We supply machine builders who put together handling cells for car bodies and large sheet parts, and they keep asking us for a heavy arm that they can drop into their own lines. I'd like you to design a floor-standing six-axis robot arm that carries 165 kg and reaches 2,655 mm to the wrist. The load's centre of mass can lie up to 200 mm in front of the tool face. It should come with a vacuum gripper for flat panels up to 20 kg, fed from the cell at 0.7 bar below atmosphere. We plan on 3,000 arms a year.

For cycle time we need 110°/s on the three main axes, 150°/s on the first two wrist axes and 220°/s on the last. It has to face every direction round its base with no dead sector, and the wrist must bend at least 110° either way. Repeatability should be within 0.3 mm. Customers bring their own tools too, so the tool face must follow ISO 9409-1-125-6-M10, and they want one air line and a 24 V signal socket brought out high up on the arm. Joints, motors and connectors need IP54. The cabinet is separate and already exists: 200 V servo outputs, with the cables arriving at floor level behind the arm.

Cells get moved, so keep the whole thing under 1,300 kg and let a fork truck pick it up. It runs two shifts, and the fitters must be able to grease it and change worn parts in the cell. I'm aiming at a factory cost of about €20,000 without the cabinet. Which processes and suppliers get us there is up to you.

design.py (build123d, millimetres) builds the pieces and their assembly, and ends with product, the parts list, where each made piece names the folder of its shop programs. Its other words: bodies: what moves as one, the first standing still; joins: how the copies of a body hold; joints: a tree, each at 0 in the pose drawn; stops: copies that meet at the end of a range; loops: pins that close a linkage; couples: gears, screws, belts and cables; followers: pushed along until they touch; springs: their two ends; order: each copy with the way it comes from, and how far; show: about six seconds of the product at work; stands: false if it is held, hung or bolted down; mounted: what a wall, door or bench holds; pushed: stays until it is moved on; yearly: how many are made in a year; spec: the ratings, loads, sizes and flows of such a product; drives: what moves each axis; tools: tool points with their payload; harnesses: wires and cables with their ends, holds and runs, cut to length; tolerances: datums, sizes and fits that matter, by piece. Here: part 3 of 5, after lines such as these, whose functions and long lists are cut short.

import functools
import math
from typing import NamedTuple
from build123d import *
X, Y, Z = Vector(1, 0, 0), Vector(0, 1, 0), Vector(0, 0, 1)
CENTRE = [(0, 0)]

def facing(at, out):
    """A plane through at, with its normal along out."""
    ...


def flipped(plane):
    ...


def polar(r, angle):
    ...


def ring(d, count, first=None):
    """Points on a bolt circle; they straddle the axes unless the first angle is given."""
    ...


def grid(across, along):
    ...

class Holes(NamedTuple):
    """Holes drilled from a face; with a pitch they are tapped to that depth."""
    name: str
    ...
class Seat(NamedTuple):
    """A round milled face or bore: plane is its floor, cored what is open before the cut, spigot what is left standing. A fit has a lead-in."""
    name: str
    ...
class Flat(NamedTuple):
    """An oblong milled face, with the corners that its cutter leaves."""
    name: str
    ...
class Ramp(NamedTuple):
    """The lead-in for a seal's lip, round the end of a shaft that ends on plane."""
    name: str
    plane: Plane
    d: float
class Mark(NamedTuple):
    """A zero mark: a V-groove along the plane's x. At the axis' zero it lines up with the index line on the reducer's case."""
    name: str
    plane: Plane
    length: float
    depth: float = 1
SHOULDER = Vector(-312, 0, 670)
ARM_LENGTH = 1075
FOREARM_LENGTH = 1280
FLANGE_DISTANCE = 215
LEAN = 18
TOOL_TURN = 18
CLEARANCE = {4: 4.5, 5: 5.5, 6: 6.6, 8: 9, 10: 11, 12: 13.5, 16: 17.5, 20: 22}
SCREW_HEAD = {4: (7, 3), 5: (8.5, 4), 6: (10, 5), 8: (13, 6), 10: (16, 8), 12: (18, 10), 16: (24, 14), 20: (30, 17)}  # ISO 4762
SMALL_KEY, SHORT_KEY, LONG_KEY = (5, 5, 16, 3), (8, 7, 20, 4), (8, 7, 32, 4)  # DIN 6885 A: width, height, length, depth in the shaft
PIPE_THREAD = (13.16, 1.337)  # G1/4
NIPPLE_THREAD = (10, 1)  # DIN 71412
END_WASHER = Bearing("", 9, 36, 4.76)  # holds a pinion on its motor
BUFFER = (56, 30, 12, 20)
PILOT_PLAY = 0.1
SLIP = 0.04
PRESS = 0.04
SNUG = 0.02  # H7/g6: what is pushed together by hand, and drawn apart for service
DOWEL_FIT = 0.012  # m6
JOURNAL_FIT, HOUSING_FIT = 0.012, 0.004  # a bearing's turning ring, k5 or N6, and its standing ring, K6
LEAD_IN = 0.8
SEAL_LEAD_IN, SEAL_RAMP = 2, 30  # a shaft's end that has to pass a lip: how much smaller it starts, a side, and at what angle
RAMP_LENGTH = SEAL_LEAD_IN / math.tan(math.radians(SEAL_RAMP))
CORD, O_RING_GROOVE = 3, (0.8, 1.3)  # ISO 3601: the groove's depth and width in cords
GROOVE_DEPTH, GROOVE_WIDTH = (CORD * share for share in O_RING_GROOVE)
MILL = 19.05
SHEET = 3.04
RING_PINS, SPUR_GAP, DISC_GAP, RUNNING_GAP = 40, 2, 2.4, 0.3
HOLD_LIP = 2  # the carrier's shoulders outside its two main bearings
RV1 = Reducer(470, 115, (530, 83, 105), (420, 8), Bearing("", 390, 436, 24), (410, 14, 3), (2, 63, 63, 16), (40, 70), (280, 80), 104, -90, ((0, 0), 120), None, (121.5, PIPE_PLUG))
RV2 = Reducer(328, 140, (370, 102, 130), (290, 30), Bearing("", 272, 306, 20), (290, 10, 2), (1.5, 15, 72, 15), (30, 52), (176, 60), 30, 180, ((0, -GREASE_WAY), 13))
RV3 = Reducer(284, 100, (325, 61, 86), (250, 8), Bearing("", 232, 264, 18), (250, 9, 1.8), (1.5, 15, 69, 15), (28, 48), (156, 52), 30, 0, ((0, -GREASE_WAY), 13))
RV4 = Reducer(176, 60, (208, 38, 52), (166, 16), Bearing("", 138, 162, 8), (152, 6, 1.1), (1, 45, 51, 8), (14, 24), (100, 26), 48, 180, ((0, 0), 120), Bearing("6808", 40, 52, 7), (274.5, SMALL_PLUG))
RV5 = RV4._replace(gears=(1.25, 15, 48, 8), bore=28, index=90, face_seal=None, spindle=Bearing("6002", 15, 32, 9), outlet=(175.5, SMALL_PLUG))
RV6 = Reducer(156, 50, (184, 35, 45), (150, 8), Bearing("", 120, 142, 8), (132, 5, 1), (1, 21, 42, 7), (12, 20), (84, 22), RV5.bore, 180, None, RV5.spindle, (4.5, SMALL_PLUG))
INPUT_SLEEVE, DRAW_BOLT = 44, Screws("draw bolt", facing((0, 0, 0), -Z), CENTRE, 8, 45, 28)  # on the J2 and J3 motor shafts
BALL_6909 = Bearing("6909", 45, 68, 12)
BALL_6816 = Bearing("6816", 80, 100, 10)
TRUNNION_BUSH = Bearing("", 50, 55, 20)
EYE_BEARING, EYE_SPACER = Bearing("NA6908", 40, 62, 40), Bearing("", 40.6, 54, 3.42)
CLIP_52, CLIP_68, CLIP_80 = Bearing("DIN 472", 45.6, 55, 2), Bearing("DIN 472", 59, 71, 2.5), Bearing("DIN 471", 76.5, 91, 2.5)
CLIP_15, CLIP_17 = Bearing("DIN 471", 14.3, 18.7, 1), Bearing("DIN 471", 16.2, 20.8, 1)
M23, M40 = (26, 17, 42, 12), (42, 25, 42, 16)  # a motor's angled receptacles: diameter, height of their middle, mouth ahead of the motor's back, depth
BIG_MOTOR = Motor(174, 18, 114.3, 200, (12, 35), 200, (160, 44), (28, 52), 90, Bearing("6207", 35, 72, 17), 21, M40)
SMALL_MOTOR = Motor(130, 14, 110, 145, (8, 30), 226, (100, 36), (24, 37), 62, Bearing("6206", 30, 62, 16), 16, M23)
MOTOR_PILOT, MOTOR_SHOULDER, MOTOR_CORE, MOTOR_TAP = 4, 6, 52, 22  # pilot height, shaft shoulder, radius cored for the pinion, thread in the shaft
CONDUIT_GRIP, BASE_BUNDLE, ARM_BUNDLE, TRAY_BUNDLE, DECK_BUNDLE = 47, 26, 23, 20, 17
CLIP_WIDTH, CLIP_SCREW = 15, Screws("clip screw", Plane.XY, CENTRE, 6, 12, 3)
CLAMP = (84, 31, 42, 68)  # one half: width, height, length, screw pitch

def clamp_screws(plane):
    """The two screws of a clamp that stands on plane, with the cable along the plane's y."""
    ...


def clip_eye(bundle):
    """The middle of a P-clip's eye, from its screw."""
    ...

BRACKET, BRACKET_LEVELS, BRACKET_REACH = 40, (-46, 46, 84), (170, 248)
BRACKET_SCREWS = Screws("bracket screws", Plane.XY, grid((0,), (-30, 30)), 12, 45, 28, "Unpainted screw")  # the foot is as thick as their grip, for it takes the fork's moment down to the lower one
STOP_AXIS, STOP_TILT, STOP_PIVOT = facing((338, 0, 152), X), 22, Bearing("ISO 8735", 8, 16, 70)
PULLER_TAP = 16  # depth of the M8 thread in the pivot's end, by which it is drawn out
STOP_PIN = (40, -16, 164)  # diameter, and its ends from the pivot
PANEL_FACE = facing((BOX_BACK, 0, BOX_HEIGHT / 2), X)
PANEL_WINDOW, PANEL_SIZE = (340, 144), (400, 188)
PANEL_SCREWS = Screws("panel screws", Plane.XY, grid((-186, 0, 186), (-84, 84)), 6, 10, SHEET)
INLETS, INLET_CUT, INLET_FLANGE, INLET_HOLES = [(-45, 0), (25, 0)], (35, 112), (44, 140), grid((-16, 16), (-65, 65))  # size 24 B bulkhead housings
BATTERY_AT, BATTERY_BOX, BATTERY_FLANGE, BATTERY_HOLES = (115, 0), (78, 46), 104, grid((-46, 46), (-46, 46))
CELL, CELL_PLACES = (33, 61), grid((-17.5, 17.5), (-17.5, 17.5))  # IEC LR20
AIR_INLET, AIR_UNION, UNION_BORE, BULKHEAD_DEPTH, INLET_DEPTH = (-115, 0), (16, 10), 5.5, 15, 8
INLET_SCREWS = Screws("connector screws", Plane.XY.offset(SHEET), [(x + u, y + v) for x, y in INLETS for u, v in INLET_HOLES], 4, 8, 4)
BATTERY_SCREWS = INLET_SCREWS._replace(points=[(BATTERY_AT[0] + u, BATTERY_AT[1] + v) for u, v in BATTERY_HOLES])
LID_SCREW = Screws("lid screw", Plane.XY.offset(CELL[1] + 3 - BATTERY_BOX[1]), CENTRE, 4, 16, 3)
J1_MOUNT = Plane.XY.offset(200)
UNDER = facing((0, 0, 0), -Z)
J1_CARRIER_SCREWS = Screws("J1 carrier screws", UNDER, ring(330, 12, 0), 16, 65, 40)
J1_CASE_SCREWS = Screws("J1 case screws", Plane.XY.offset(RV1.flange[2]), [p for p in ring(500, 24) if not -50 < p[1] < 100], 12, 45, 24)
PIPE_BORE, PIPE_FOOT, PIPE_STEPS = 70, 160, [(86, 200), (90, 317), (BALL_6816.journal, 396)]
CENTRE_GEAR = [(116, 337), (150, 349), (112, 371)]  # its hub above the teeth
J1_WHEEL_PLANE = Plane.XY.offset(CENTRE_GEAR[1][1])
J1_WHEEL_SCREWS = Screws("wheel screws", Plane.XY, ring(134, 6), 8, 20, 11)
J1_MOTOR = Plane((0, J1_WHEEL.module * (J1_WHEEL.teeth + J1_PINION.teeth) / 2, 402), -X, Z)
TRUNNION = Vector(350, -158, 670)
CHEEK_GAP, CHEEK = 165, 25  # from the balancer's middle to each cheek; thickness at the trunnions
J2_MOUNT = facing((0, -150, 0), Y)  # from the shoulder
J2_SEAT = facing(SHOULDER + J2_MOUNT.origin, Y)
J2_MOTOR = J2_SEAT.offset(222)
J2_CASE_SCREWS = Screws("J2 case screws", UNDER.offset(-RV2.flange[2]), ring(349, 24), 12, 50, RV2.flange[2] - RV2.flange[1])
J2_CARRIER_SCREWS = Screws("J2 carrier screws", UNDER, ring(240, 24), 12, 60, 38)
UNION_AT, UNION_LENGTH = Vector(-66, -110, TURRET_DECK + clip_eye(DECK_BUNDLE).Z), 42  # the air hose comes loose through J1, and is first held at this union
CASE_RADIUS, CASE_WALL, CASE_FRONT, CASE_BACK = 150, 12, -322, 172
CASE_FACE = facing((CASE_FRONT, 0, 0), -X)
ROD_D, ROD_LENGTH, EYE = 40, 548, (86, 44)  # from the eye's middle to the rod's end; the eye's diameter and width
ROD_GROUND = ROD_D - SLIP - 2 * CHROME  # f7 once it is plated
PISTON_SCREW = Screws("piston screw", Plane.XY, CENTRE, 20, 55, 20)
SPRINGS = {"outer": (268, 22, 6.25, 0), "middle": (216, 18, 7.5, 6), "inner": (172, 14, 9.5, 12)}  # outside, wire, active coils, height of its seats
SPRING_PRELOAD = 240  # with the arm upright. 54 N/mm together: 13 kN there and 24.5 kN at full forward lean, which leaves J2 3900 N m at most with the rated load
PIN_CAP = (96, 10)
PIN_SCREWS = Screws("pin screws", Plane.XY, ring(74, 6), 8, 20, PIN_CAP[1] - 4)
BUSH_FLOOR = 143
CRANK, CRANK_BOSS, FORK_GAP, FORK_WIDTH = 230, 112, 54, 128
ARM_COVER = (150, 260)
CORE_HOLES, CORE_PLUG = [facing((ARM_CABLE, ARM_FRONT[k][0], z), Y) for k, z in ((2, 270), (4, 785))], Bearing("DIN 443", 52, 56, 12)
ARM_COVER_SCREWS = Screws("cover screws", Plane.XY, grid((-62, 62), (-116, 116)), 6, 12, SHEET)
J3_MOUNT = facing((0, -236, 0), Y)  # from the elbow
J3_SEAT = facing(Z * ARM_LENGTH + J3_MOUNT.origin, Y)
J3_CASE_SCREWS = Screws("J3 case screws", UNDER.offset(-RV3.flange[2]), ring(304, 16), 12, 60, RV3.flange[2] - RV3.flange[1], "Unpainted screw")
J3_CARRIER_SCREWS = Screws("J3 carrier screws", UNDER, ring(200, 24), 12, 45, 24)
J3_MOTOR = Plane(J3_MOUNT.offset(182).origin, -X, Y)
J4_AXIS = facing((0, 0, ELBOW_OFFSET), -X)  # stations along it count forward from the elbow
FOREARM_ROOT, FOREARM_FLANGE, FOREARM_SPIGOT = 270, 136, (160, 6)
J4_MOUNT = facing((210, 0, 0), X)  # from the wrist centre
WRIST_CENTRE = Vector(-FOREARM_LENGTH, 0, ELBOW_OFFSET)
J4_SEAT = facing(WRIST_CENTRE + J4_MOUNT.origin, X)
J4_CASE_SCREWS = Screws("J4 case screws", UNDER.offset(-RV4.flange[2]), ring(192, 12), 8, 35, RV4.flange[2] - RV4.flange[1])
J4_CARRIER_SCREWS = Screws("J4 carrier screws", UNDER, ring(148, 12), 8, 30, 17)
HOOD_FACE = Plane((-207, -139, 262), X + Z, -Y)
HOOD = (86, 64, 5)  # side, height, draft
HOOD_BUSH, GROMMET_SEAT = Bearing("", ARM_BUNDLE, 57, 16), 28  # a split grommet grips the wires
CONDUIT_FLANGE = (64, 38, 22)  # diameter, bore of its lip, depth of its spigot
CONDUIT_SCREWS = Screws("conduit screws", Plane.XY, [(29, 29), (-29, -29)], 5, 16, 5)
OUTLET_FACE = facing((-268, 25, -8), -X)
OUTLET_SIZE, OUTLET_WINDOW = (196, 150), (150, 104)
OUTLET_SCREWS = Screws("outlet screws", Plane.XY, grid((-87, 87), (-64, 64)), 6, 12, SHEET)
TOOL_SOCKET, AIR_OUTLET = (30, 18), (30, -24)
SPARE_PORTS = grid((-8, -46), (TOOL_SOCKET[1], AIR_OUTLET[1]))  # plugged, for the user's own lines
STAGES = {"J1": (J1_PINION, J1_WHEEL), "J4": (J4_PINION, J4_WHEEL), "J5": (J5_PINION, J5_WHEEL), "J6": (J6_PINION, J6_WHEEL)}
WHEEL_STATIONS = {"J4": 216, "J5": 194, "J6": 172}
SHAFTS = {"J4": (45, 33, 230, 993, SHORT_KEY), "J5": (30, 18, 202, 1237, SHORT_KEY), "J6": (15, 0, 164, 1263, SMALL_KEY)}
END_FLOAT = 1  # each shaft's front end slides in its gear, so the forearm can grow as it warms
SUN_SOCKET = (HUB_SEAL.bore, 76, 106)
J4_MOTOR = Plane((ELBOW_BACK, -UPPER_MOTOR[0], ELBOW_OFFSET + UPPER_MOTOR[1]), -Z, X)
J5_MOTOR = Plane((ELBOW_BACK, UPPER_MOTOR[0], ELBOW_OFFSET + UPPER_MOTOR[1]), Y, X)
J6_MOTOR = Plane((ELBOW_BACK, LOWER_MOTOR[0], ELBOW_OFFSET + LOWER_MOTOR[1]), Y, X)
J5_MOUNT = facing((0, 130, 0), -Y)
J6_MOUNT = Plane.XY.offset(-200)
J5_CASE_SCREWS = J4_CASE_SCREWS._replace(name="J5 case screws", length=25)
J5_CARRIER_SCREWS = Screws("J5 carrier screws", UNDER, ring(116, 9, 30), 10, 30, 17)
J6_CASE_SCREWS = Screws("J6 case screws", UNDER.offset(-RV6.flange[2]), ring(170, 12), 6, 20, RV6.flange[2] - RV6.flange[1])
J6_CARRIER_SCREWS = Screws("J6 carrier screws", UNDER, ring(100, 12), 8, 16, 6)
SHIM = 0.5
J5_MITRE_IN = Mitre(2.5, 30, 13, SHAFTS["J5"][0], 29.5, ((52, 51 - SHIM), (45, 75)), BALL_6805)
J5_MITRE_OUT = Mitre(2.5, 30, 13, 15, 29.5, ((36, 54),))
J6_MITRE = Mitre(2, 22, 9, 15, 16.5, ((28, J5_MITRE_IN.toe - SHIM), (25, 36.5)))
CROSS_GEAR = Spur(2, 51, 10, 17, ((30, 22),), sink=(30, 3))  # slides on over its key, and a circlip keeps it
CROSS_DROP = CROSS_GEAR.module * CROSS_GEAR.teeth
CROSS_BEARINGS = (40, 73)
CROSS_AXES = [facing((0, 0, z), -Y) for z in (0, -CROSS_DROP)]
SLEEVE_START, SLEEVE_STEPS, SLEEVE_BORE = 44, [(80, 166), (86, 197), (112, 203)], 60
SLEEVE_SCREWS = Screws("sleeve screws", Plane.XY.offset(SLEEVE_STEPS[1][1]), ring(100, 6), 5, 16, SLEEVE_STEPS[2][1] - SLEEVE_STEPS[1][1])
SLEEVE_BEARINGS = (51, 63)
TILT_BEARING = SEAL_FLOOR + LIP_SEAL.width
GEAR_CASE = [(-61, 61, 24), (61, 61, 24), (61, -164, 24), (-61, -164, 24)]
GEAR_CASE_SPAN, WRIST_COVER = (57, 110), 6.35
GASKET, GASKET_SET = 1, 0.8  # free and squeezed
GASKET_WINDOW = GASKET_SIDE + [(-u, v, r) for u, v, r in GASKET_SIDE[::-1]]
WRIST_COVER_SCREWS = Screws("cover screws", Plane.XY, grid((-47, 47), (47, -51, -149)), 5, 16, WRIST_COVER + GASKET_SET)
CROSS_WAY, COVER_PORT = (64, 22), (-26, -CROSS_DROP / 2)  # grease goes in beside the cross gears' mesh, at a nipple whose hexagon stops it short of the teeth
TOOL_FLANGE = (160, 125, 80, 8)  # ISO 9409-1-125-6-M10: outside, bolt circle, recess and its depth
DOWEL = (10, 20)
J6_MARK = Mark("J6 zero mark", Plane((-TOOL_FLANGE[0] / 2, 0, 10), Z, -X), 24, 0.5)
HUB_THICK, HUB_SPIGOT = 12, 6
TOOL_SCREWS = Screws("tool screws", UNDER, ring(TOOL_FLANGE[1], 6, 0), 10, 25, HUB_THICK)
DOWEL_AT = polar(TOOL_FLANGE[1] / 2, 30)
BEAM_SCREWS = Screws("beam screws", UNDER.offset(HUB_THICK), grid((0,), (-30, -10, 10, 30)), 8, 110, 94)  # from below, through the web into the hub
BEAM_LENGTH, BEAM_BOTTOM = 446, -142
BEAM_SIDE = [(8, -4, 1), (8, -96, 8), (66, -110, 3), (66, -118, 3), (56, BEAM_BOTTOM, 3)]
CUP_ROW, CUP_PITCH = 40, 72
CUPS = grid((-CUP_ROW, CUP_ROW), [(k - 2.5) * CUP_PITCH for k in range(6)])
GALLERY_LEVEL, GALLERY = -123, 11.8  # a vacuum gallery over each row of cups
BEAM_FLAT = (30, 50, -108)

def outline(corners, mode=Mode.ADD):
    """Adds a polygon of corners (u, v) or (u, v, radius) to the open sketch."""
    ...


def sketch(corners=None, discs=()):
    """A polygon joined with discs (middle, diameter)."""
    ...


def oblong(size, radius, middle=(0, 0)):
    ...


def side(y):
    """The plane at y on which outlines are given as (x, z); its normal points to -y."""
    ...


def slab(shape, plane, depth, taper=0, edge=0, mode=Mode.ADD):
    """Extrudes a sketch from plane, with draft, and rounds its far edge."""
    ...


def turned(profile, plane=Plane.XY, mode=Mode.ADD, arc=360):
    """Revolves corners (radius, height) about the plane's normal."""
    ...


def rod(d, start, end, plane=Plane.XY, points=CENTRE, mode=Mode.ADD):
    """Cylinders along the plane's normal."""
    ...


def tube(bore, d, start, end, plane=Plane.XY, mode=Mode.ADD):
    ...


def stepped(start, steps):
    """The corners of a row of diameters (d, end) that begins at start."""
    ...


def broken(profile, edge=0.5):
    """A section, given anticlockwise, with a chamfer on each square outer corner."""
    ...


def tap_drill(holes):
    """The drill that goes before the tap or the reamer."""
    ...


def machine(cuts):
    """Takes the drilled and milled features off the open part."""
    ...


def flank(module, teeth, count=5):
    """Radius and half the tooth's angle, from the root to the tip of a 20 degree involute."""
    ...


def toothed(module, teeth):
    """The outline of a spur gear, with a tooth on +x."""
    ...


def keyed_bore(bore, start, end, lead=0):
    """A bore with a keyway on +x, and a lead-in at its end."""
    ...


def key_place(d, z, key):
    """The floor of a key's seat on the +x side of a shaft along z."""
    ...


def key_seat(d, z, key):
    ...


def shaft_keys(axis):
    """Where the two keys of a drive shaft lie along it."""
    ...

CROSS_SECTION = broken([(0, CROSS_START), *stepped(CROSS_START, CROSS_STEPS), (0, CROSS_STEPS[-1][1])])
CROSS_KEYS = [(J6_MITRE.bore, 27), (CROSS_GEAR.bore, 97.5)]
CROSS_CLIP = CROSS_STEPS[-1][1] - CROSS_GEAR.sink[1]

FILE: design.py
CROSS_GROOVE = (CLIP_17.bore, CROSS_CLIP, CROSS_CLIP + CLIP_17.width + 0.1)


def make_cross_shaft():
    with BuildPart() as shaft:
        turned(CROSS_SECTION)
        tube(CROSS_GROOVE[0], CLIP_17.d, *CROSS_GROOVE[1:], mode=Mode.SUBTRACT)
        for d, z in CROSS_KEYS:
            key_seat(d, z, SMALL_KEY)
    return shaft.part


SLEEVE_SECTION = broken(stepped(SLEEVE_START, SLEEVE_STEPS) + stepped(SLEEVE_START, [(BALL_6909.housing, SLEEVE_BEARINGS[1] + BALL_6909.width), (SLEEVE_BORE, SLEEVE_STEPS[-1][1])])[::-1])
SLEEVE_GROOVE = (CLIP_68.d, SLEEVE_BEARINGS[0] - CLIP_68.width - 0.15, SLEEVE_BEARINGS[0])


def make_bevel_sleeve():
    with BuildPart() as sleeve:
        turned(SLEEVE_SECTION)
        rod(*SLEEVE_GROOVE, mode=Mode.SUBTRACT)
        machine([SLEEVE_SCREWS.clear])
    return sleeve.part


PIPE_SECTION = broken(stepped(PIPE_FOOT, PIPE_STEPS) + stepped(PIPE_FOOT, [(PIPE_BORE, PIPE_STEPS[-1][1])])[::-1], LEAD_IN)
PIPE_GROOVE = (CLIP_80.bore, CENTRE_GEAR[-1][1], CENTRE_GEAR[-1][1] + CLIP_80.width + 0.15)


def make_cable_pipe():
    with BuildPart() as pipe:
        turned(PIPE_SECTION)
        tube(PIPE_GROOVE[0], CLIP_80.d, *PIPE_GROOVE[1:], mode=Mode.SUBTRACT)
    return pipe.part


def pin_section(d, length):
    return broken([(0, -length), *stepped(-length, [(d, 0), PIN_CAP]), (0, PIN_CAP[1])], 1)


TRUNNION_PIN = pin_section(TRUNNION_BUSH.bore - SLIP, CHEEK_GAP + CHEEK - BUSH_FLOOR - 0.3)
CRANK_PIN = pin_section(EYE_BEARING.bore - SNUG, FORK_WIDTH)
PIN_CUTS = [PIN_SCREWS.spotted(PIN_CAP[1] - PIN_SCREWS.grip), PIN_SCREWS.clear]
# Grease goes from a nipple in each cap through a trunnion pin to its bush, and through the crank pin to a groove under the bearing's inner ring
PIN_PORT = Holes("grease port", Plane.XY.offset(PIN_CAP[1]), CENTRE, NIPPLE_THREAD[0], 8, NIPPLE_THREAD[1])
CRANK_GROOVE = (EYE_BEARING.bore - 2, -FORK_WIDTH / 2 - 2, -FORK_WIDTH / 2 + 2)
TRUNNION_WAYS = [Holes("grease way", PIN_PORT.plane, CENTRE, tap_drill(PIN_PORT), PIN_CAP[1] - TRUNNION_PIN[0][1], through=True), PIN_PORT]
CRANK_WAYS = [Holes("grease way", PIN_PORT.plane, CENTRE, tap_drill(PIN_PORT), PIN_CAP[1] - CRANK_GROOVE[1] + 1), PIN_PORT,
              Holes("cross hole", facing((EYE_BEARING.bore / 2, 0, -FORK_WIDTH / 2), X), CENTRE, 3, EYE_BEARING.bore / 2 - 2)]


def make_trunnion_pin():
    with BuildPart() as pin:
        turned(TRUNNION_PIN)
        machine(PIN_CUTS + TRUNNION_WAYS)
    return pin.part


def make_crank_pin():
    with BuildPart() as pin:
        turned(CRANK_PIN)
        tube(CRANK_GROOVE[0], EYE_BEARING.d, *CRANK_GROOVE[1:], mode=Mode.SUBTRACT)
        machine(PIN_CUTS + CRANK_WAYS)
    return pin.part


STOP_PIN_HOLE = Holes("pivot hole", facing((STOP_PIN[0] / 2, 0, 0), X), CENTRE, STOP_PIVOT.d + 0.5, STOP_PIN[0], through=True)


def make_stop_pin():
    with BuildPart() as pin:
        rod(*STOP_PIN)
        machine([STOP_PIN_HOLE])
    return pin.part


def rod_forging(d=ROD_GROUND, stock=0):
    """The balancer's rod along x, with its eye about z."""
    with BuildPart() as forging:
        for way in (-1, 1):
            slab(oblong((EYE[0],) * 2, 34), Plane.XY, way * EYE[1] / 2, 5)
        turned([(0, 20), (ROD_D / 2 + 0.4, 20), (ROD_D / 2 + 0.4, EYE[0] / 2 + 10), (d / 2, EYE[0] / 2 + 10.4), (d / 2, ROD_LENGTH + stock), (0, ROD_LENGTH + stock)], Plane.YZ)
    return forging.part


ROD_END = facing((ROD_LENGTH, 0, 0), X)
ROD_CUTS = [Seat("eye bore", Plane.XY.offset(-EYE_BEARING.width / 2), EYE_BEARING.d - SNUG, (EYE[1] + EYE_BEARING.width) / 2, fit=True),
            Seat("eye shoulder", Plane.XY.offset(-EYE[1] / 2 - 1), EYE_BEARING.d - 5, 3), Ramp("lead-in", ROD_END, ROD_GROUND), PISTON_SCREW.on(ROD_END).tapped]


def make_balancer_rod():
    with BuildPart() as piece:
        add(rod_forging())
        machine(ROD_CUTS)
    return piece.part


def spring(which):
    outside, wire, _, seat = SPRINGS[which]
    with BuildPart() as coil:
        tube(outside - 2 * wire, outside, 0, SPRING_FITTED - 2 * seat)
    return coil.part


def make_outer_spring():
    return spring("outer")


def make_middle_spring():
    return spring("middle")


def make_inner_spring():
    return spring("inner")


FLANGE_THICK = FLANGE_DISTANCE + J6_MOUNT.origin.Z
FLANGE_SECTION = broken([(0, TOOL_FLANGE[3]), (TOOL_FLANGE[2] / 2, TOOL_FLANGE[3]), (TOOL_FLANGE[2] / 2, 0), (TOOL_FLANGE[0] / 2, 0), (TOOL_FLANGE[0] / 2, FLANGE_THICK + 4),
                         ((RV6.lip[0] + SLIP) / 2, FLANGE_THICK + 4), ((RV6.lip[0] + SLIP) / 2, FLANGE_THICK), (0, FLANGE_THICK)])
FLANGE_SCREWS = J6_CARRIER_SCREWS.on(Plane.XY.offset(FLANGE_THICK))
FLANGE_CUTS = [FLANGE_SCREWS.spotted(FLANGE_THICK - FLANGE_SCREWS.grip), FLANGE_SCREWS.clear, TOOL_SCREWS.tapped_through(FLANGE_THICK),
               Holes("dowel", UNDER, [(DOWEL_AT[0], -DOWEL_AT[1])], DOWEL[0], FLANGE_THICK, through=True, reamed=True), J6_MARK]


def make_tool_flange():
    with BuildPart() as flange:
        turned(FLANGE_SECTION)
        machine(FLANGE_CUTS)
    return flange.part


# ================================================================ gripper

HUB_SECTION = broken([(0, -HUB_THICK), *stepped(-HUB_THICK, [(TOOL_FLANGE[0], 0), (TOOL_FLANGE[2] - PILOT_PLAY, HUB_SPIGOT)]), (0, HUB_SPIGOT)])
HUB_CUTS = [BEAM_SCREWS.tapped_through(HUB_THICK + HUB_SPIGOT)._replace(plane=Plane.XY.offset(HUB_SPIGOT)), TOOL_SCREWS.clear._replace(plane=Plane.XY),
            Holes("dowel", Plane.XY, [DOWEL_AT], DOWEL[0], HUB_THICK, through=True, reamed=True)]


def make_gripper_hub():
    with BuildPart() as hub:
        turned(HUB_SECTION)
        machine(HUB_CUTS)
    return hub.part


def beam_section():
    with BuildSketch() as shape:
        outline(BEAM_SIDE + [(-c[0], *c[1:]) for c in BEAM_SIDE[::-1]])
        with Locations(*grid((-CUP_ROW, CUP_ROW), (GALLERY_LEVEL,))):
            Circle(GALLERY / 2, mode=Mode.SUBTRACT)
    return shape.sketch


GALLERY_ENDS = [Holes("gallery ends", facing((0, way * BEAM_LENGTH / 2, GALLERY_LEVEL), Y * way), grid((-CUP_ROW, CUP_ROW), (0,)), PIPE_THREAD[0], 13, PIPE_THREAD[1]) for way in (-1, 1)]
BEAM_CUTS = [Flat("hub notch", flipped(BEAM_SCREWS.plane), 40, TOOL_FLANGE[0] + 1, HUB_THICK + BEAM_SIDE[0][1], MILL), BEAM_SCREWS.spotted(BEAM_SCREWS.heads.origin.Z - BEAM_BOTTOM),
             *[BEAM_SCREWS.clear._replace(plane=plane, depth=share * BEAM_SCREWS.grip) for plane, share in ((flipped(BEAM_SCREWS.plane), 0.7), (BEAM_SCREWS.heads, 0.3))],
             *[Flat("lightening flat", Plane((x, y, BEAM_FLAT[2])), *BEAM_FLAT[:2], 9, MILL) for x, y in CUPS],
             Holes("cup ports", UNDER.offset(-BEAM_BOTTOM), CUPS, PIPE_THREAD[0], 12, PIPE_THREAD[1])]


def make_gripper_beam():
    with BuildPart() as beam:
        slab(beam_section(), side(BEAM_LENGTH / 2), BEAM_LENGTH)
        machine(BEAM_CUTS + GALLERY_ENDS)
    return beam.part


# ================================================================ covers, panels and clamps

def plate(shape, thickness, holes, windows=(), tapped=()):
    """A flat blank with holes (points, diameter), windows (middle, size) and tapped holes."""
    with BuildPart() as blank:
        with BuildSketch():
            add(shape)
            for points, d in holes:
                with Locations(*points):
                    Circle(d / 2, mode=Mode.SUBTRACT)
            for middle, size in windows:
                add(oblong(size, 2, middle), mode=Mode.SUBTRACT)
        extrude(amount=thickness)
        machine(tapped)
    return blank.part


PANEL_TAPPED = [screws.tapped_through(SHEET) for screws in (INLET_SCREWS, BATTERY_SCREWS)]
WRIST_COVER_TAPPED = [Holes("grease port", Plane.XY.offset(WRIST_COVER), [COVER_PORT], NIPPLE_THREAD[0], WRIST_COVER, NIPPLE_THREAD[1], True)]


def make_connector_panel():
    return plate(oblong(PANEL_SIZE, 8), SHEET, [(PANEL_SCREWS.points, CLEARANCE[6]), ([AIR_INLET], AIR_UNION[0] + 0.2)],
                 [*((middle, INLET_CUT) for middle in INLETS), (BATTERY_AT, (BATTERY_BOX[0] + 1,) * 2)], PANEL_TAPPED)


def make_outlet_panel():
    return plate(oblong(OUTLET_SIZE, 10), SHEET, [(OUTLET_SCREWS.points, CLEARANCE[6]), ([TOOL_SOCKET, AIR_OUTLET, *SPARE_PORTS], AIR_UNION[0] + 0.2)])


def make_arm_cover():
    return plate(oblong(ARM_COVER, 10), SHEET, [(ARM_COVER_SCREWS.points, CLEARANCE[6])])


def make_wrist_cover():
    return plate(sketch(GEAR_CASE), WRIST_COVER, [(WRIST_COVER_SCREWS.points, CLEARANCE[5])], tapped=WRIST_COVER_TAPPED)


def washer(size):
    return plate(sketch(discs=[((0, 0), size.d)]), size.width, [(CENTRE, size.bore)])


def make_end_washer():
    return washer(END_WASHER)


def make_eye_spacer():
    return washer(EYE_SPACER)


def make_wrist_gasket():
    return plate(sketch(GEAR_CASE) - sketch(GASKET_WINDOW), GASKET, [(WRIST_COVER_SCREWS.points, CLEARANCE[5])])


def lifting_bracket(reach):
    """Its foot stands on z = 0, and its arm lies above the screws."""
    foot, under, top = BRACKET_LEVELS
    with BuildPart() as bracket:
        slab(sketch([(foot, 0), (top, 0), (top, reach), (under, reach), (under, BRACKET_SCREWS.grip, 6), (foot, BRACKET_SCREWS.grip)]), Plane.YZ.offset(-BRACKET / 2), BRACKET)
        machine([BRACKET_SCREWS.clear])
    return bracket.part


def make_front_lifting_bracket():
    return lifting_bracket(BRACKET_REACH[0])


def make_rear_lifting_bracket():
    return lifting_bracket(BRACKET_REACH[1])


def clamp_section(bundle):
    width, height, _, _ = CLAMP
    with BuildSketch() as shape:
        outline([(-width / 2, 0, 2), (width / 2, 0, 2), (width / 2, height), (-width / 2, height)])
        with Locations((0, height)):
            Circle(bundle / 2, mode=Mode.SUBTRACT)
    return shape.sketch


CLAMP_HOLES = clamp_screws(Plane.XY)._replace(grip=CLAMP[1]).clear


def clamp_half(bundle):
    with BuildPart() as half:
        slab(clamp_section(bundle), side(CLAMP[2] / 2), CLAMP[2])
        machine([CLAMP_HOLES])
    return half.part


def make_arm_clamp():
    return clamp_half(CONDUIT_GRIP)


def make_base_clamp():
    return clamp_half(BASE_BUNDLE)


# ================================================================ bought: cycloidal reducers

def stack(rv):
    """Heights of a reducer's seal, of its lower main bearing, and of the room for the discs; then one disc's thickness."""
    seal = rv.lip[1] + 1
    bearing = seal + round(0.4 * rv.main.width)
    low, high = bearing + rv.main.width, rv.length - HOLD_LIP - rv.main.width
    return seal, bearing, low, high, (high - low - 2 * RUNNING_GAP - DISC_GAP) / 2


def spindle_levels(rv):
    """Heights of the input's two ball bearings, one in each half of the carrier."""
    _, _, low, high, _ = stack(rv)
    return low - rv.spindle.width, high


def grease_outlet(rv):
    """On the case, at the foot of the ring pins: grease from the input's side has passed both discs when it leaves here."""
    angle, plug = rv.outlet
    return Plane((*polar(rv.body / 2, angle), stack(rv)[2] + plug.d / 2 + 1), Z, polar(1, angle))


def make_reducer_case(rv, screws):
    seal, _, low, high, _ = stack(rv)
    circle, pin, _ = rv.pins
    d, start, end = rv.flange
    with BuildPart() as case:
        turned(broken(stepped(seal, [(rv.body, start), (d, end), (rv.body, rv.length)]) + stepped(seal, [(rv.main.d, low), (circle, high), (rv.main.d, rv.length)])[::-1]))
        cord, level = rv.o_ring
        depth, width = (cord * share for share in O_RING_GROOVE)
        tube(rv.body - 2 * depth, d, level - width / 2, level + width / 2, mode=Mode.SUBTRACT)
        rod(pin, low + 1, high - 1, points=ring(circle, RING_PINS, 0))
        rod(screws.size if screws.plane.z_dir.Z > 0 else CLEARANCE[screws.size], start, end, points=screws.points, mode=Mode.SUBTRACT)
        machine([Mark("index line", Plane((*polar(rv.body / 2, rv.index), (seal + start) / 2 - 2), Z, polar(1, rv.index)), start - seal, 0.5)])
        if rv.outlet:
            plug = rv.outlet[1]
            rod(plug.d, 1, -plug.length - 2 * plug.pitch, grease_outlet(rv), mode=Mode.SUBTRACT)
            rod(plug.way, 0, (circle - rv.body) / 2 - 1, grease_outlet(rv), mode=Mode.SUBTRACT)
    return case.part


def make_reducer_carrier(rv, screws):
    _, bearing, low, high, _ = stack(rv)
    with BuildPart() as carrier:
        turned(broken([(0, 0), *stepped(0, [rv.lip, (rv.main.bore + 2 * HOLD_LIP, bearing), (rv.main.bore, low)]), (0, low)]))
        rod(rv.posts[1], low, high, points=ring(rv.posts[0], 3, 30))
        rod(rv.main.bore, high, rv.length)
        rod(rv.main.bore + 2 * HOLD_LIP, rv.length - HOLD_LIP, rv.length)
        rod(rv.crank[0] + 0.1, bearing, rv.length, points=rv.cranks, mode=Mode.SUBTRACT)
        rod(rv.bore, 0 if rv in (RV1, RV4) else bearing - 4, rv.length, mode=Mode.SUBTRACT)
        for z in spindle_levels(rv) if rv.spindle else ():
            rod(rv.spindle.d, z, z + rv.spindle.width, mode=Mode.SUBTRACT)
        rod(screws.size, 0, -screws.tapped.depth, screws.plane, screws.points, Mode.SUBTRACT)
        if rv.face_seal:
            middle, bore = rv.face_seal
            tube(bore, bore + 2 * GROOVE_WIDTH, 0, GROOVE_DEPTH, Plane(middle), Mode.SUBTRACT)
            rod(10, 0, rv.length, points=[middle], mode=Mode.SUBTRACT)  # the way to the grease outlet
    return carrier.part


def make_reducer_crank(rv):
    """A crankshaft with its two eccentrics and its spur gear."""
    _, bearing, low, high, disc = stack(rv)
    module, _, teeth, width = rv.gears
    with BuildPart() as crank:
        rod(rv.crank[0], bearing + RUNNING_GAP, rv.top + 1)
        rod(rv.crank[1], low + RUNNING_GAP, low + RUNNING_GAP + disc, points=[(rv.pins[2], 0)])
        rod(rv.crank[1] + 2 * rv.pins[2] + 2, (low + high - 1) / 2, (low + high + 1) / 2)  # thrust washer between the discs
        rod(rv.crank[1], high - RUNNING_GAP - disc, high - RUNNING_GAP, points=[(-rv.pins[2], 0)])
        slab(toothed(module, teeth), Plane(meshed(Location(), rv.gears[1], Pos(*rv.cranks[0]), teeth)).shift_origin((0, 0, 0)).offset(rv.top - width), width)
    return crank.part

def make_reducer_disc(rv):
    circle, pin, throw = rv.pins
    lobes = RING_PINS - 1

    def rim(angle):
        path = Vector(polar(circle / 2, angle)) - Vector(polar(throw, RING_PINS * angle))
        normal = Vector(polar(circle / 2, angle)) - Vector(polar(throw * RING_PINS, RING_PINS * angle))
        return path - normal.normalized() * (pin / 2 + RUNNING_GAP)

    with BuildPart() as disc:
        with BuildSketch():
            with BuildLine():
                for k in range(lobes):
                    Spline(*(rim((k + j / 10) * 360 / lobes) for j in range(11)))
            make_face()
            for points, d in ((rv.cranks, rv.crank[1] + 0.1), (ring(rv.posts[0], 3, 30), rv.posts[1] + 2 * throw + 2), (CENTRE, rv.bore + 2 * throw + 2)):
                with Locations(*points):
                    Circle(d / 2, mode=Mode.SUBTRACT)
        extrude(amount=stack(rv)[4])
    return disc.part


def input_teeth(rv):
    module, teeth, _, width = rv.gears
    slab(toothed(module, teeth), Plane.XY.offset(rv.top - width), width + 2)


def input_spindle(rv):
    """The input's teeth on their journals, with the clip, spacer sleeve and shoulder that locate them both ways."""
    (_, d, _, width), (lower, upper) = rv.spindle, spindle_levels(rv)
    input_teeth(rv)
    turned([(0, lower - 2), *stepped(lower - 2, [(d, lower - 1), (d + 4, lower), (d, lower + width), (d + 4, upper), (d, upper + width), (d + 2.4, rv.length + SPUR_GAP)]), (0, rv.length + SPUR_GAP)])


def make_centre_gear():
    level, seat = J1_MOUNT.origin.Z, BALL_6816
    start, end = RV1.top - RV1.gears[3], CENTRE_GEAR[-1][1] - level
    with BuildPart() as gear:
        input_teeth(RV1)
        turned([(0, RV1.top), *stepped(RV1.top, [(d, z - level) for d, z in CENTRE_GEAR]), (0, end)])
        turned([(0, start), *stepped(start, [(seat.housing, start + seat.width), (seat.d - 6, end - seat.width), (seat.housing, end)]), (0, end)], mode=Mode.SUBTRACT)
        rod(J1_WHEEL_SCREWS.size, CENTRE_GEAR[0][1] - level, CENTRE_GEAR[1][1] - level, points=J1_WHEEL_SCREWS.points, mode=Mode.SUBTRACT)
    return gear.part


def make_input_gear(rv, motor_at):
    """The pinion on a sleeve that takes the shaft of a motor on the reducer's axis."""
    bore, length = BIG_MOTOR.shaft
    with BuildPart() as gear:
        input_teeth(rv)
        rod(INPUT_SLEEVE, rv.top + 2, motor_at - MOTOR_SHOULDER)
        keyed_bore(bore, motor_at - length - 1, motor_at)
        rod(CLEARANCE[DRAW_BOLT.size], 0, motor_at, mode=Mode.SUBTRACT)
    return gear.part


def make_hollow_input():
    d, floor, end = SUN_SOCKET
    with BuildPart() as gear:
        input_spindle(RV4)
        turned([(0, RV4.top + 2), (d / 2, RV4.top + 2), (d / 2, end - RAMP_LENGTH), (d / 2 - SEAL_LEAD_IN, end), (0, end)])
        keyed_bore(SHAFTS["J4"][0], floor, end, LEAD_IN)
        rod(SHAFTS["J5"][0] + 2, 0, end, mode=Mode.SUBTRACT)
    return gear.part


def make_input_shaft(rv, gear, apex):
    """The pinion on a shaft that runs in the carrier's ball bearings, and bears a mitre gear with its apex at that height.
    The gear slides on over a key, behind a circlip, so that no press force goes through those bearings."""
    heel, toe = apex - gear.hub[-1][1], apex - gear.toe
    with BuildPart() as shaft:
        input_spindle(rv)
        rod(gear.bore - SNUG, rv.top, toe + 2.5)
        tube(CLIP_15.bore, CLIP_15.d, toe, toe + CLIP_15.width + 0.1, mode=Mode.SUBTRACT)
        rod(gear.bore + 5, rv.top + 1.5, heel - SHIM)
        key_seat(gear.bore, (heel + toe) / 2, SMALL_KEY)
    return shaft.part


# ================================================================ bought: servo motors, inside

def motor_rooms(motor):
    """The frame's bore, and the heights at which the front shield ends and the rear shield begins and ends."""
    rear = round(0.72 * motor.length)
    return motor.square - 16, motor.journal.width + 8, rear, rear + motor.journal.width


def octagon(across):
    return sketch([(*corner, 6) for corner in ring(across / math.cos(math.pi / 8), 8)])


def socket_mouth(motor, way):
    """The mouth of the power (-1) or pulse coder (1) receptacle; both face the flange."""
    _, height, ahead, _ = motor.power if way < 0 else M23
    return Plane((motor.square / 2 + height, way * motor.sockets, motor.length - ahead), X, -Z)


def make_motor_frame(motor):
    bore, front, rear, brake = motor_rooms(motor)
    with BuildPart() as frame:
        slab(oblong((motor.square,) * 2, 12), Plane.XY, motor.flange)
        slab(octagon(motor.square), Plane.XY.offset(motor.flange), motor.length - motor.flange, 0, 3)
        turned(broken([(0, -MOTOR_PILOT), (motor.pilot / 2, -MOTOR_PILOT), (motor.pilot / 2, 1), (0, 1)]))
        tube(motor.pilot, motor.pilot + 2 * GROOVE_WIDTH, 0, GROOVE_DEPTH, mode=Mode.SUBTRACT)
        for way, (d, height, _, depth) in ((-1, motor.power), (1, M23)):
            mouth = socket_mouth(motor, way)
            rod(d, 0, -36, mouth)
            slab(oblong((24, 20), 3, (5 - height, 0)), mouth.offset(-12), -22)
            tube(d - 9, d - 5, -depth, 0, mouth, Mode.SUBTRACT)
        steps = [(motor.journal.bore + 0.4, front - motor.journal.width), (motor.journal.d, front), (bore, rear), (motor.journal.d, brake), (bore, motor.length - 5), (22, motor.length)]
        turned([(0, -MOTOR_PILOT), *stepped(-MOTOR_PILOT, steps), (0, motor.length)], mode=Mode.SUBTRACT)
        rod(CLEARANCE[motor.screw[0]], 0, motor.flange, points=motor.screws.points, mode=Mode.SUBTRACT)
    return frame.part


def make_motor_stator(motor):
    """The stack with its end windings."""
    bore, front, rear, _ = motor_rooms(motor)
    ends = [front + 16, rear - 16, rear - 3]
    with BuildPart() as stator:
        turned(stepped(front + 3, list(zip((bore - 14, bore, bore - 14), ends))) + stepped(front + 3, list(zip((motor.rotor + 10, motor.rotor + 1.6, motor.rotor + 10), ends)))[::-1])
    return stator.part


def motor_key(motor):
    key = LONG_KEY if motor is BIG_MOTOR else SHORT_KEY
    return motor.shaft[0], 4 + key[2] / 2 - motor.shaft[1], key


def make_motor_rotor(motor):
    """The shaft with its magnets, brake disc and coder disc."""
    bore, front, rear, brake = motor_rooms(motor)
    d, length = motor.shaft
    journal = motor.journal.bore
    steps = [(d, -MOTOR_SHOULDER), (journal, front), (journal + 8, front + 16), (motor.rotor, rear - 16), (journal + 8, rear), (journal, brake + 2), (bore - 30, brake + 6),
             (20, motor.length + 8), (50, motor.length + 10)]
    with BuildPart() as rotor:
        turned(broken([(0, -length), *stepped(-length, steps), (0, steps[-1][1])]))
        key_seat(*motor_key(motor))
        rod(8, -length, MOTOR_TAP - length, mode=Mode.SUBTRACT)
    return rotor.part


def make_motor_brake(motor):
    bore, _, _, brake = motor_rooms(motor)
    with BuildPart() as magnet:
        tube(30, bore, brake, motor.length - 5)
        rod(bore - 26, brake, brake + 6 + RUNNING_GAP, mode=Mode.SUBTRACT)
    return magnet.part


def make_coder_board(motor):
    """The pulse coder's board on its posts, with the reading head and the serial chip."""
    with BuildPart() as board:
        rod(6, 0, 14, Plane.XY.offset(motor.length), ring(62, 3))
        rod(72, motor.length + 14, motor.length + 15.6)
        slab(oblong((10, 10), 1, (18, 0)), Plane.XY.offset(motor.length + 11), 3)
        slab(oblong((16, 16), 1), Plane.XY.offset(motor.length + 15.6), 2)
    return board.part


def make_motor_cap(motor):
    d, height = motor.cap
    with BuildPart() as cap:
        slab(octagon(d), Plane.XY.offset(motor.length), height, 3, 3)
        rod(d - 12, motor.length, motor.length + height - 3, mode=Mode.SUBTRACT)
    return cap.part


# ================================================================ bought: mitre gears

def make_mitre(gear):
    """Straight teeth on a 45 degree cone, with a tooth on +x."""
    module, cone = gear.module, gear.module * gear.teeth / math.sqrt(2)
    toe = 1 - gear.width / cone

    def on_back(height, across=0):
        """A point of the back cone, that height over the pitch circle."""
        return Vector((cone + height) / math.sqrt(2), across, (cone - height) / math.sqrt(2))

    rim = [on_back(-1.25 * module) * toe, on_back(module) * toe, on_back(module), on_back(-2 * module)]
    virtual = gear.teeth * math.sqrt(2)
    wall = [polar(r, 180 / virtual - angle + 0.15) for r, angle in flank(module, virtual, 4)]
    wall.append((wall[-1][0] + module, wall[-1][1] + module / 2))
    gap = [on_back(r - cone, across) for r, across in wall] + [on_back(r - cone, -across) for r, across in wall[::-1]]
    cutter = Solid.make_loft([Wire.make_polygon([point * k for point in gap]) for k in (toe - 0.03, 1.03)], ruled=True)
    with BuildPart() as wheel:
        turned([(0, gear.toe), (rim[0].X - 1, gear.toe), *((p.X, p.Z) for p in rim), *stepped(rim[-1].Z, [(d + JOURNAL_FIT, z) for d, z in gear.hub]), (0, gear.hub[-1][1])])
        with PolarLocations(0, gear.teeth, 180 / gear.teeth):
            add(cutter, mode=Mode.SUBTRACT)
        floor = FOREARM_LENGTH - SHAFTS["J5"][3] - END_FLOAT if gear.recess else gear.toe
        keyed_bore(gear.bore, floor, gear.hub[-1][1], LEAD_IN)
        if gear.recess:
            # Behind its shoulder the bearing's seat is open to the bore, so that a tube anvil backs the inner ring while the J6 gear is pressed in
            seat = gear.toe + gear.recess.width
            turned([(0, gear.toe), *stepped(gear.toe, [(gear.recess.in_gear, seat), (gear.recess.d - 4, floor)]), (0, floor)], mode=Mode.SUBTRACT)
    return wheel.part


# ================================================================ bought: standard parts

@functools.cache
def make_screw(size, length):
    head, key = SCREW_HEAD[size]
    with BuildPart() as screw:
        turned([(0, -length), (size / 2 - 0.6, -length), (size / 2, 0.6 - length), (size / 2, 0), (head / 2, 0), (head / 2, 0.9 * size), (0.44 * head, size), (0, size)])
        slab(hexagon(key), Plane.XY.offset(size), -0.55 * size, mode=Mode.SUBTRACT)
    return screw.part


def hexagon(across):
    return sketch(ring(across / math.cos(math.pi / 6), 6))


@functools.cache
def make_key(key):
    with BuildPart() as piece:
        with BuildSketch():
            SlotOverall(key[2], key[0])
        extrude(amount=key[1])
    return piece.part


def make_ring(size):
    with BuildPart() as piece:
        tube(size.bore, size.d, 0, size.width)
    return piece.part


def make_wrapped_bush(size):
    """ISO 3547: it comes oversize, for an H7 bore of its nominal diameter."""
    return make_ring(size._replace(d=size.d + PRESS))


def make_race(size, outer):
    split = size.bore + 0.32 * (size.d - size.bore)
    bore, d = (split + 0.1, size.d) if outer else (size.bore, split)
    with BuildPart() as race:
        turned(broken([(bore / 2, 0), (d / 2, 0), (d / 2, size.width), (bore / 2, size.width)], 0.3))
        for z in (0, size.width - 0.5) if outer else ():
            rod(size.d - 0.3 * (size.d - size.bore), z, z + 0.5, mode=Mode.SUBTRACT)
    return race.part


def ball_track(size):
    """The radius of a bearing's pitch circle and of its balls."""
    return (size.d + size.bore) / 4, (size.d - size.bore) / 7


def make_open_race(size, outer):
    pitch, ball = ball_track(size)
    with BuildPart() as race:
        tube(*((2 * pitch + ball, size.d) if outer else (size.bore, 2 * pitch - ball)), 0, size.width)
        with Locations((0, 0, size.width / 2)):
            Torus(pitch, ball + SLIP / 2, mode=Mode.SUBTRACT)
    return race.part


def make_ball_cage(size):
    pitch, ball = ball_track(size)
    with BuildPart() as cage:
        tube(2 * pitch - ball / 2, 2 * pitch + ball / 2, 1, size.width - 1)
        with Locations((0, 0, size.width / 2)), PolarLocations(pitch, 15):
            Sphere(ball)
    return cage.part


def make_lip_seal(size):
    """Drawn free: its rim presses into the bore, and its lip on the shaft."""
    r, room = size.bore / 2, (size.d - size.bore) / 2
    lip = [(0.93, 0), (1.035, 0.1), (1.035, 0.9), (0.93, 1), (0.72, 1), (0.72, 0.28), (0.34, 0.28), (0.34, 0.95), (0.2, 0.95), (-0.08, 0.72), (0.2, 0.28), (0.2, 0)]
    with BuildPart() as seal:
        turned([(r + u * room, v * size.width) for u, v in lip])
    return seal.part


def make_reducer_seal(rv):
    seal, bearing, *_ = stack(rv)
    return make_lip_seal(rv.main._replace(bore=rv.main.bore + 2 * HOLD_LIP, width=bearing - seal))


def make_o_ring(bore, cord, level):
    with BuildPart() as o_ring:
        with Locations((0, 0, level)):
            Torus((bore + cord) / 2, cord / 2)
    return o_ring.part


def make_reducer_o_ring(rv):
    cord, level = rv.o_ring
    return make_o_ring(rv.body - 2 * cord * O_RING_GROOVE[0], cord, level)


def make_face_o_ring(bore):
    """Lies in a groove above z = 0, and is drawn free."""
    return make_o_ring(bore + 0.6, CORD, GROOVE_DEPTH - CORD / 2)


def make_circlip(size, gap=8):
    with BuildPart() as clip:
        tube(size.bore, size.d, 0, size.width)
        Box(size.d, gap, 3 * size.width, align=(Align.MIN, Align.CENTER, Align.CENTER), mode=Mode.SUBTRACT)
    return clip.part


def make_dowel(size):
    r, length = (size[0] + DOWEL_FIT) / 2, size[1]
    with BuildPart() as pin:
        turned(broken([(0, 0), (r, 0), (r, length), (0, length)], 1))
    return pin.part


def make_stop_pivot():
    """A dowel with a puller's thread in its end."""
    with BuildPart() as pin:
        add(make_dowel((STOP_PIVOT.d, STOP_PIVOT.width)))
        rod(STOP_PIVOT.bore, STOP_PIVOT.width - PULLER_TAP, STOP_PIVOT.width, mode=Mode.SUBTRACT)
    return pin.part


def make_buffer():
    d, height, thread, length = BUFFER
    with BuildPart() as buffer:
        turned([(0, -length), (thread / 2, -length), (thread / 2, 0), (d / 2, 0), (d / 2, height, 4), (0, height)])
    return buffer.part


def make_grease_nipple():
    with BuildPart() as nipple:
        turned([(0, -5.5), (5, -5.5), (5, 3), (2.4, 5), (2.4, 6.5), (3.25, 8), (2, 10.5), (0, 10.5)])
        slab(hexagon(11), Plane.XY, 3)
    return nipple.part


def make_plug(size):
    with BuildPart() as plug:
        rod(size.d, -size.length, 0)
        slab(hexagon(size.key), Plane.XY, -size.length / 2, mode=Mode.SUBTRACT)
    return plug.part


def make_core_plug():
    bore, d, height = CORE_PLUG.bore, CORE_PLUG.d + 2 * PRESS, CORE_PLUG.width
    wall = (d - bore) / 2
    with BuildPart() as cup:
        turned([(0, -height), (d / 2, -height, wall + 1), (d / 2, 0), (bore / 2, 0), (bore / 2, wall - height, 1), (0, wall - height)])
    return cup.part


def make_push_in_fitting():
    with BuildPart() as fitting:
        turned([(3.75, -7), (PIPE_THREAD[0] / 2, -7), (PIPE_THREAD[0] / 2, 0), (8.4, 0), (8.4, 21), (7, 21), (7, 24), (5.1, 24), (5.1, 6), (3.75, 6)])
        slab(hexagon(17), Plane.XY, 5.5)
        rod(7.5, 0, 6, mode=Mode.SUBTRACT)
    return fitting.part


def make_cup_fitting():
    with BuildPart() as fitting:
        rod(PIPE_THREAD[0], 0, 9.5)
        slab(hexagon(17), Plane.XY, -6)
        rod(11, -13, 0)
        rod(6, -13, 9.5, mode=Mode.SUBTRACT)
    return fitting.part


def make_cup():
    with BuildPart() as cup:
        turned([(5.5, -6), (14, -6), (25, -13), (25, -15), (17, -20), (26, -28), (26, -29), (23.5, -29), (14, -20), (22, -14), (13, -9.5), (9, -13), (5.5, -13)])
    return cup.part


def make_inlet():
    """A heavy-duty bulkhead housing with its insert, on the panel's face."""
    with BuildPart() as inlet:
        slab(oblong(INLET_FLANGE, 4), Plane.XY, INLET_SCREWS.grip)
        slab(oblong((INLET_FLANGE[0], INLET_CUT[1] + 10), 4), Plane.XY, 28)
        slab(oblong((INLET_CUT[0] - 1, INLET_CUT[1] - 1), 2), Plane.XY, -INLET_DEPTH)
        slab(oblong(INLET_CUT, 2), Plane.XY.offset(14), 14, mode=Mode.SUBTRACT)
        rod(CLEARANCE[4], 0, INLET_SCREWS.grip, points=INLET_HOLES, mode=Mode.SUBTRACT)
    return inlet.part


def make_battery_box():
    side_length, depth = BATTERY_BOX
    with BuildPart() as box:
        slab(oblong((BATTERY_FLANGE,) * 2, 6), Plane.XY, BATTERY_SCREWS.grip)
        slab(oblong((side_length,) * 2, 4), Plane.XY.offset(-depth), CELL[1] + 3)
        rod(CELL[0] + 1.2, 3 - depth, CELL[1], points=CELL_PLACES, mode=Mode.SUBTRACT)
        rod(CLEARANCE[4], 0, BATTERY_SCREWS.grip, points=BATTERY_HOLES, mode=Mode.SUBTRACT)
        rod(LID_SCREW.size, 0, -LID_SCREW.tapped.depth, LID_SCREW.plane, mode=Mode.SUBTRACT)
    return box.part


def make_battery_lid():
    side_length, rim = BATTERY_BOX[0], LID_SCREW.plane
    with BuildPart() as lid:
        slab(oblong((side_length + 5,) * 2, 6), rim.offset(-10), 10 + LID_SCREW.grip, 0, 2)
        slab(oblong((side_length,) * 2, 4), rim, -10, mode=Mode.SUBTRACT)
        machine([LID_SCREW.clear])
    return lid.part


def make_cell():
    with BuildPart() as cell:
        rod(CELL[0], 0, CELL[1] - 1.5)
        rod(9, 0, CELL[1])
    return cell.part


def make_pipe_bush():
    """The bell mouth that the harness turns over as it leaves the J1 pipe"""
    r = PIPE_BORE / 2
    with BuildPart() as bush:
        turned([(r - 1.5, -14), (r - 0.5, -14), (r + PRESS, -12), (r + PRESS, 0), (r + 8, 0), (r + 8, 9, 1), (r - 1.5, 9, 8)])
    return bush.part


def make_cable_clip(bundle):
    across, _, height = eye = clip_eye(bundle)
    with BuildPart() as clip:
        slab(oblong((across + 9, CLIP_WIDTH), 2, ((across - 9) / 2, 0)), Plane.XY, CLIP_SCREW.grip)
        tube(bundle, 2 * height - 0.2, -CLIP_WIDTH / 2, CLIP_WIDTH / 2, facing(eye, Y))
        machine([CLIP_SCREW.clear])
    return clip.part


def make_conduit_flange():
    d, lip, depth = CONDUIT_FLANGE
    with BuildPart() as flange:
        with BuildSketch():
            Circle(d / 2)
            SlotCenterPoint((0, 0), CONDUIT_SCREWS.points[0], 16)
        extrude(amount=CONDUIT_SCREWS.grip)
        rod(HOOD_BUSH.d - 1.2, -depth, 0)
        rod(CONDUIT_GRIP, 4 - depth, CONDUIT_SCREWS.grip, mode=Mode.SUBTRACT)
        rod(lip, -depth, 0, mode=Mode.SUBTRACT)
        machine([CONDUIT_SCREWS.clear])
    return flange.part


def make_bulkhead(bore, height):
    """An air union, a signal socket or a blanking plug with an M16 thread through the panel."""
    with BuildPart() as body:
        rod(AIR_UNION[0], -BULKHEAD_DEPTH, height)
        slab(hexagon(20), Plane.XY, 4)
        rod(bore, 2, height, mode=Mode.SUBTRACT)
        if bore == AIR_UNION[1]:
            rod(UNION_BORE, -BULKHEAD_DEPTH, height, mode=Mode.SUBTRACT)
    return body.part


def make_hose_union():
    with BuildPart() as body:
        tube(UNION_BORE, DECK_BUNDLE, -UNION_LENGTH / 2, UNION_LENGTH / 2)
    return body.part


def make_bulkhead_nut():
    with BuildPart() as nut:
        slab(hexagon(19), Plane.XY, -3)
        rod(AIR_UNION[0], -3, 0, mode=Mode.SUBTRACT)
    return nut.part


# ================================================================ where everything stands

def way(place, local=Z):
    """A direction of a placed piece, in the product's frame."""
    return (place * Pos(local)).position - place.position


def spot(frame, *point):
    return (frame * Pos(*point)).position


def meshed(gear, teeth, mate, mate_teeth):
    """The mate's place, turned about its own axis until its teeth lie in the gear's gaps."""
    def bearing_of(one, other):
        point = (one.inverse() * other * Pos(0, 0, 1)).position
        return math.degrees(math.atan2(point.Y, point.X))
    sense = -1 if way(gear).dot(way(mate)) < -0.5 else 1
    return mate * Rot(0, 0, bearing_of(mate, gear) - (180 - sense * teeth * bearing_of(gear, mate)) / mate_teeth)


def at(frame, plane, z=0):
    return frame * plane.offset(z).location


def lifted(place, z):
    return place * Pos(0, 0, z)


def spread(place, points):
    return [place * Pos(*point) for point in points]


FLOOR = Location()
OVER = Rot(180, 0, 0)
ARM = Pos(SHOULDER) * Rot(0, LEAN, 0)
ELBOW = Pos(lifted(ARM, ARM_LENGTH).position)
WRIST = ELBOW * Pos(WRIST_CENTRE)
TOOL = WRIST * Pos(0, 0, -FLANGE_DISTANCE) * Rot(0, 0, TOOL_TURN)
STOP = Pos(STOP_AXIS.origin) * Rot(-STOP_TILT, 0, 0)

CRANK_POINT = (ARM * Pos(CRANK, TRUNNION.Y, 0)).position
ROD_WAY = TRUNNION - CRANK_POINT
BALANCER = Pos(TRUNNION) * Rot(0, -math.degrees(math.atan2(ROD_WAY.Z, ROD_WAY.X)), 0)
ROD = BALANCER * Pos(-ROD_WAY.length, 0, 0) * Rot(90, 0, 0)
SPRING_FITTED = ROD_LENGTH - ROD_WAY.length - CASE_FRONT
SPRING_FREE = ROD_LENGTH - (TRUNNION.X - SHOULDER.X - CRANK) - CASE_FRONT + SPRING_PRELOAD
SPRING_SEATS = {which: at(BALANCER, flipped(CASE_FACE), seat) for which, (*_, seat) in SPRINGS.items()}

# For each axis: its reducer, the places of case and carrier, and the screws of both
REDUCERS = {
    "J1": (RV1, at(FLOOR, J1_MOUNT), at(FLOOR, J1_MOUNT), J1_CASE_SCREWS, J1_CARRIER_SCREWS),
    "J2": (RV2, at(FLOOR, J2_SEAT), at(ARM, J2_MOUNT), J2_CASE_SCREWS, J2_CARRIER_SCREWS),
    "J3": (RV3, at(ELBOW, J3_MOUNT), at(ARM, J3_SEAT), J3_CASE_SCREWS, J3_CARRIER_SCREWS),
    "J4": (RV4, at(ELBOW, J4_SEAT), at(WRIST, J4_MOUNT), J4_CASE_SCREWS, J4_CARRIER_SCREWS),
    "J5": (RV5, at(WRIST, J5_MOUNT), at(WRIST, J5_MOUNT), J5_CASE_SCREWS, J5_CARRIER_SCREWS),
    "J6": (RV6, at(WRIST, J6_MOUNT), lifted(TOOL, FLANGE_THICK), J6_CASE_SCREWS, J6_CARRIER_SCREWS),
}
CASE = {axis: row[1] for axis, row in REDUCERS.items()}
CARRIER = {axis: row[2] for axis, row in REDUCERS.items()}


def crank_places(axis):
    return spread(CARRIER[axis], REDUCERS[axis][0].cranks)


def disc_places(axis):
    rv = REDUCERS[axis][0]
    _, _, low, high, _ = stack(rv)
    return [CARRIER[axis] * Pos(rv.pins[2], 0, low + RUNNING_GAP), CARRIER[axis] * Pos(-rv.pins[2], 0, high - RUNNING_GAP) * Rot(0, 180, 0)]


def main_places(axis):
    _, bearing, _, high, _ = stack(REDUCERS[axis][0])
    return [lifted(CASE[axis], z) for z in (bearing, high)]


def spindle_places(axis):
    return [lifted(CARRIER[axis], z) for z in spindle_levels(REDUCERS[axis][0])]


def seal_place(axis):
    return lifted(CASE[axis], stack(REDUCERS[axis][0])[0])


# The gear trains, each worked back from its reducer to its motor
J5_APEX, J6_APEX = J5_MOUNT.origin.Y, -J6_MOUNT.origin.Z - CROSS_DROP
J5_DRIVEN, J6_DRIVEN = lifted(CARRIER["J5"], J5_APEX) * OVER, lifted(CARRIER["J6"], J6_APEX) * OVER
LOWER_CROSS = meshed(J6_DRIVEN, J6_MITRE.teeth, at(WRIST, CROSS_AXES[1]), J6_MITRE.teeth)
UPPER_CROSS = meshed(LOWER_CROSS, CROSS_GEAR.teeth, at(WRIST, CROSS_AXES[0]), CROSS_GEAR.teeth)
CROSSES = [UPPER_CROSS, LOWER_CROSS]
J5_DRIVER = meshed(J5_DRIVEN, J5_MITRE_OUT.teeth, at(WRIST, Plane.YZ), J5_MITRE_IN.teeth)
J6_DRIVER = meshed(UPPER_CROSS, J6_MITRE.teeth, at(WRIST, Plane.YZ), J6_MITRE.teeth)
LINES = {"J4": at(ELBOW, J4_AXIS), "J5": lifted(J5_DRIVER, FOREARM_LENGTH) * OVER, "J6": lifted(J6_DRIVER, FOREARM_LENGTH) * OVER}
WHEELS = {"J1": at(FLOOR, J1_WHEEL_PLANE), **{axis: lifted(LINES[axis], station) for axis, station in WHEEL_STATIONS.items()}}
SHAFT_PLACES = {axis: lifted(LINES[axis], SHAFTS[axis][2]) for axis in SHAFTS}
BIG, SMALL = ("J1", "J2", "J3"), ("J4", "J5", "J6")
MOTORS = {"J1": at(FLOOR, J1_MOTOR), "J2": at(FLOOR, J2_MOTOR), "J3": at(ELBOW, J3_MOTOR), "J4": at(ELBOW, J4_MOTOR), "J5": at(ELBOW, J5_MOTOR), "J6": at(ELBOW, J6_MOTOR)}
MOTOR_HEIGHT = {axis: (MOTORS[axis].position - CARRIER[axis].position).length for axis in ("J2", "J3")}
ROTORS = {**{axis: meshed(WHEELS[axis], wheel.teeth, MOTORS[axis], pinion.teeth) for axis, (pinion, wheel) in STAGES.items()},
          **{axis: lifted(CARRIER[axis], height) for axis, height in MOTOR_HEIGHT.items()}}
PINIONS = {axis: lifted(ROTORS[axis], -MOTOR_SHOULDER - pinion.length) for axis, (pinion, _) in STAGES.items()}


def motor_bearings(axes, motor):
    _, front, rear, _ = motor_rooms(motor)
    return [lifted(MOTORS[axis], z) for axis in axes for z in (front - motor.journal.width, rear)]


def input_key(axis, gear, apex):
    return at(CARRIER[axis], key_place(gear.bore, apex - (gear.hub[-1][1] + gear.toe) / 2, SMALL_KEY))


def keys_of(axis):
    return [at(SHAFT_PLACES[axis], key_place(SHAFTS[axis][0], z, SHAFTS[axis][4])) for z in shaft_keys(axis)]


LONG_KEYS = [at(ROTORS[axis], key_place(*motor_key(BIG_MOTOR))) for axis in BIG]
SHORT_KEYS = [at(ROTORS[axis], key_place(*motor_key(SMALL_MOTOR))) for axis in SMALL] + keys_of("J4") + keys_of("J5")
SMALL_KEYS = [*keys_of("J6"), *(at(cross, key_place(d, z, SMALL_KEY)) for cross in CROSSES for d, z in CROSS_KEYS), input_key("J5", J5_MITRE_OUT, J5_APEX), input_key("J6", J6_MITRE, J6_APEX)]
PLACES_6816 = [Pos(0, 0, PIPE_STEPS[1][1]), Pos(0, 0, CENTRE_GEAR[-1][1] - BALL_6816.width), at(WRIST, CROSS_AXES[0], TILT_BEARING)]
PLACES_6909 = [WHEELS["J4"], *(at(WRIST, Plane.YZ, x) for x in SLEEVE_BEARINGS)]
PLACES_6805 = [WHEELS["J5"], lifted(J5_DRIVER, J5_MITRE_IN.toe)]
PLACES_6205 = [lifted(cross, z) for cross in CROSSES for z in CROSS_BEARINGS]
PLACE_6912 = at(ELBOW, J4_AXIS, FOREARM_ROOT - FOREARM_SPIGOT[1])

PANEL, OUTLET, HOOD_PLACE = at(FLOOR, PANEL_FACE), at(ELBOW, OUTLET_FACE), at(ELBOW, HOOD_FACE)
GROMMET, HOOD_TOP = lifted(HOOD_PLACE, GROMMET_SEAT), lifted(HOOD_PLACE, HOOD[1])
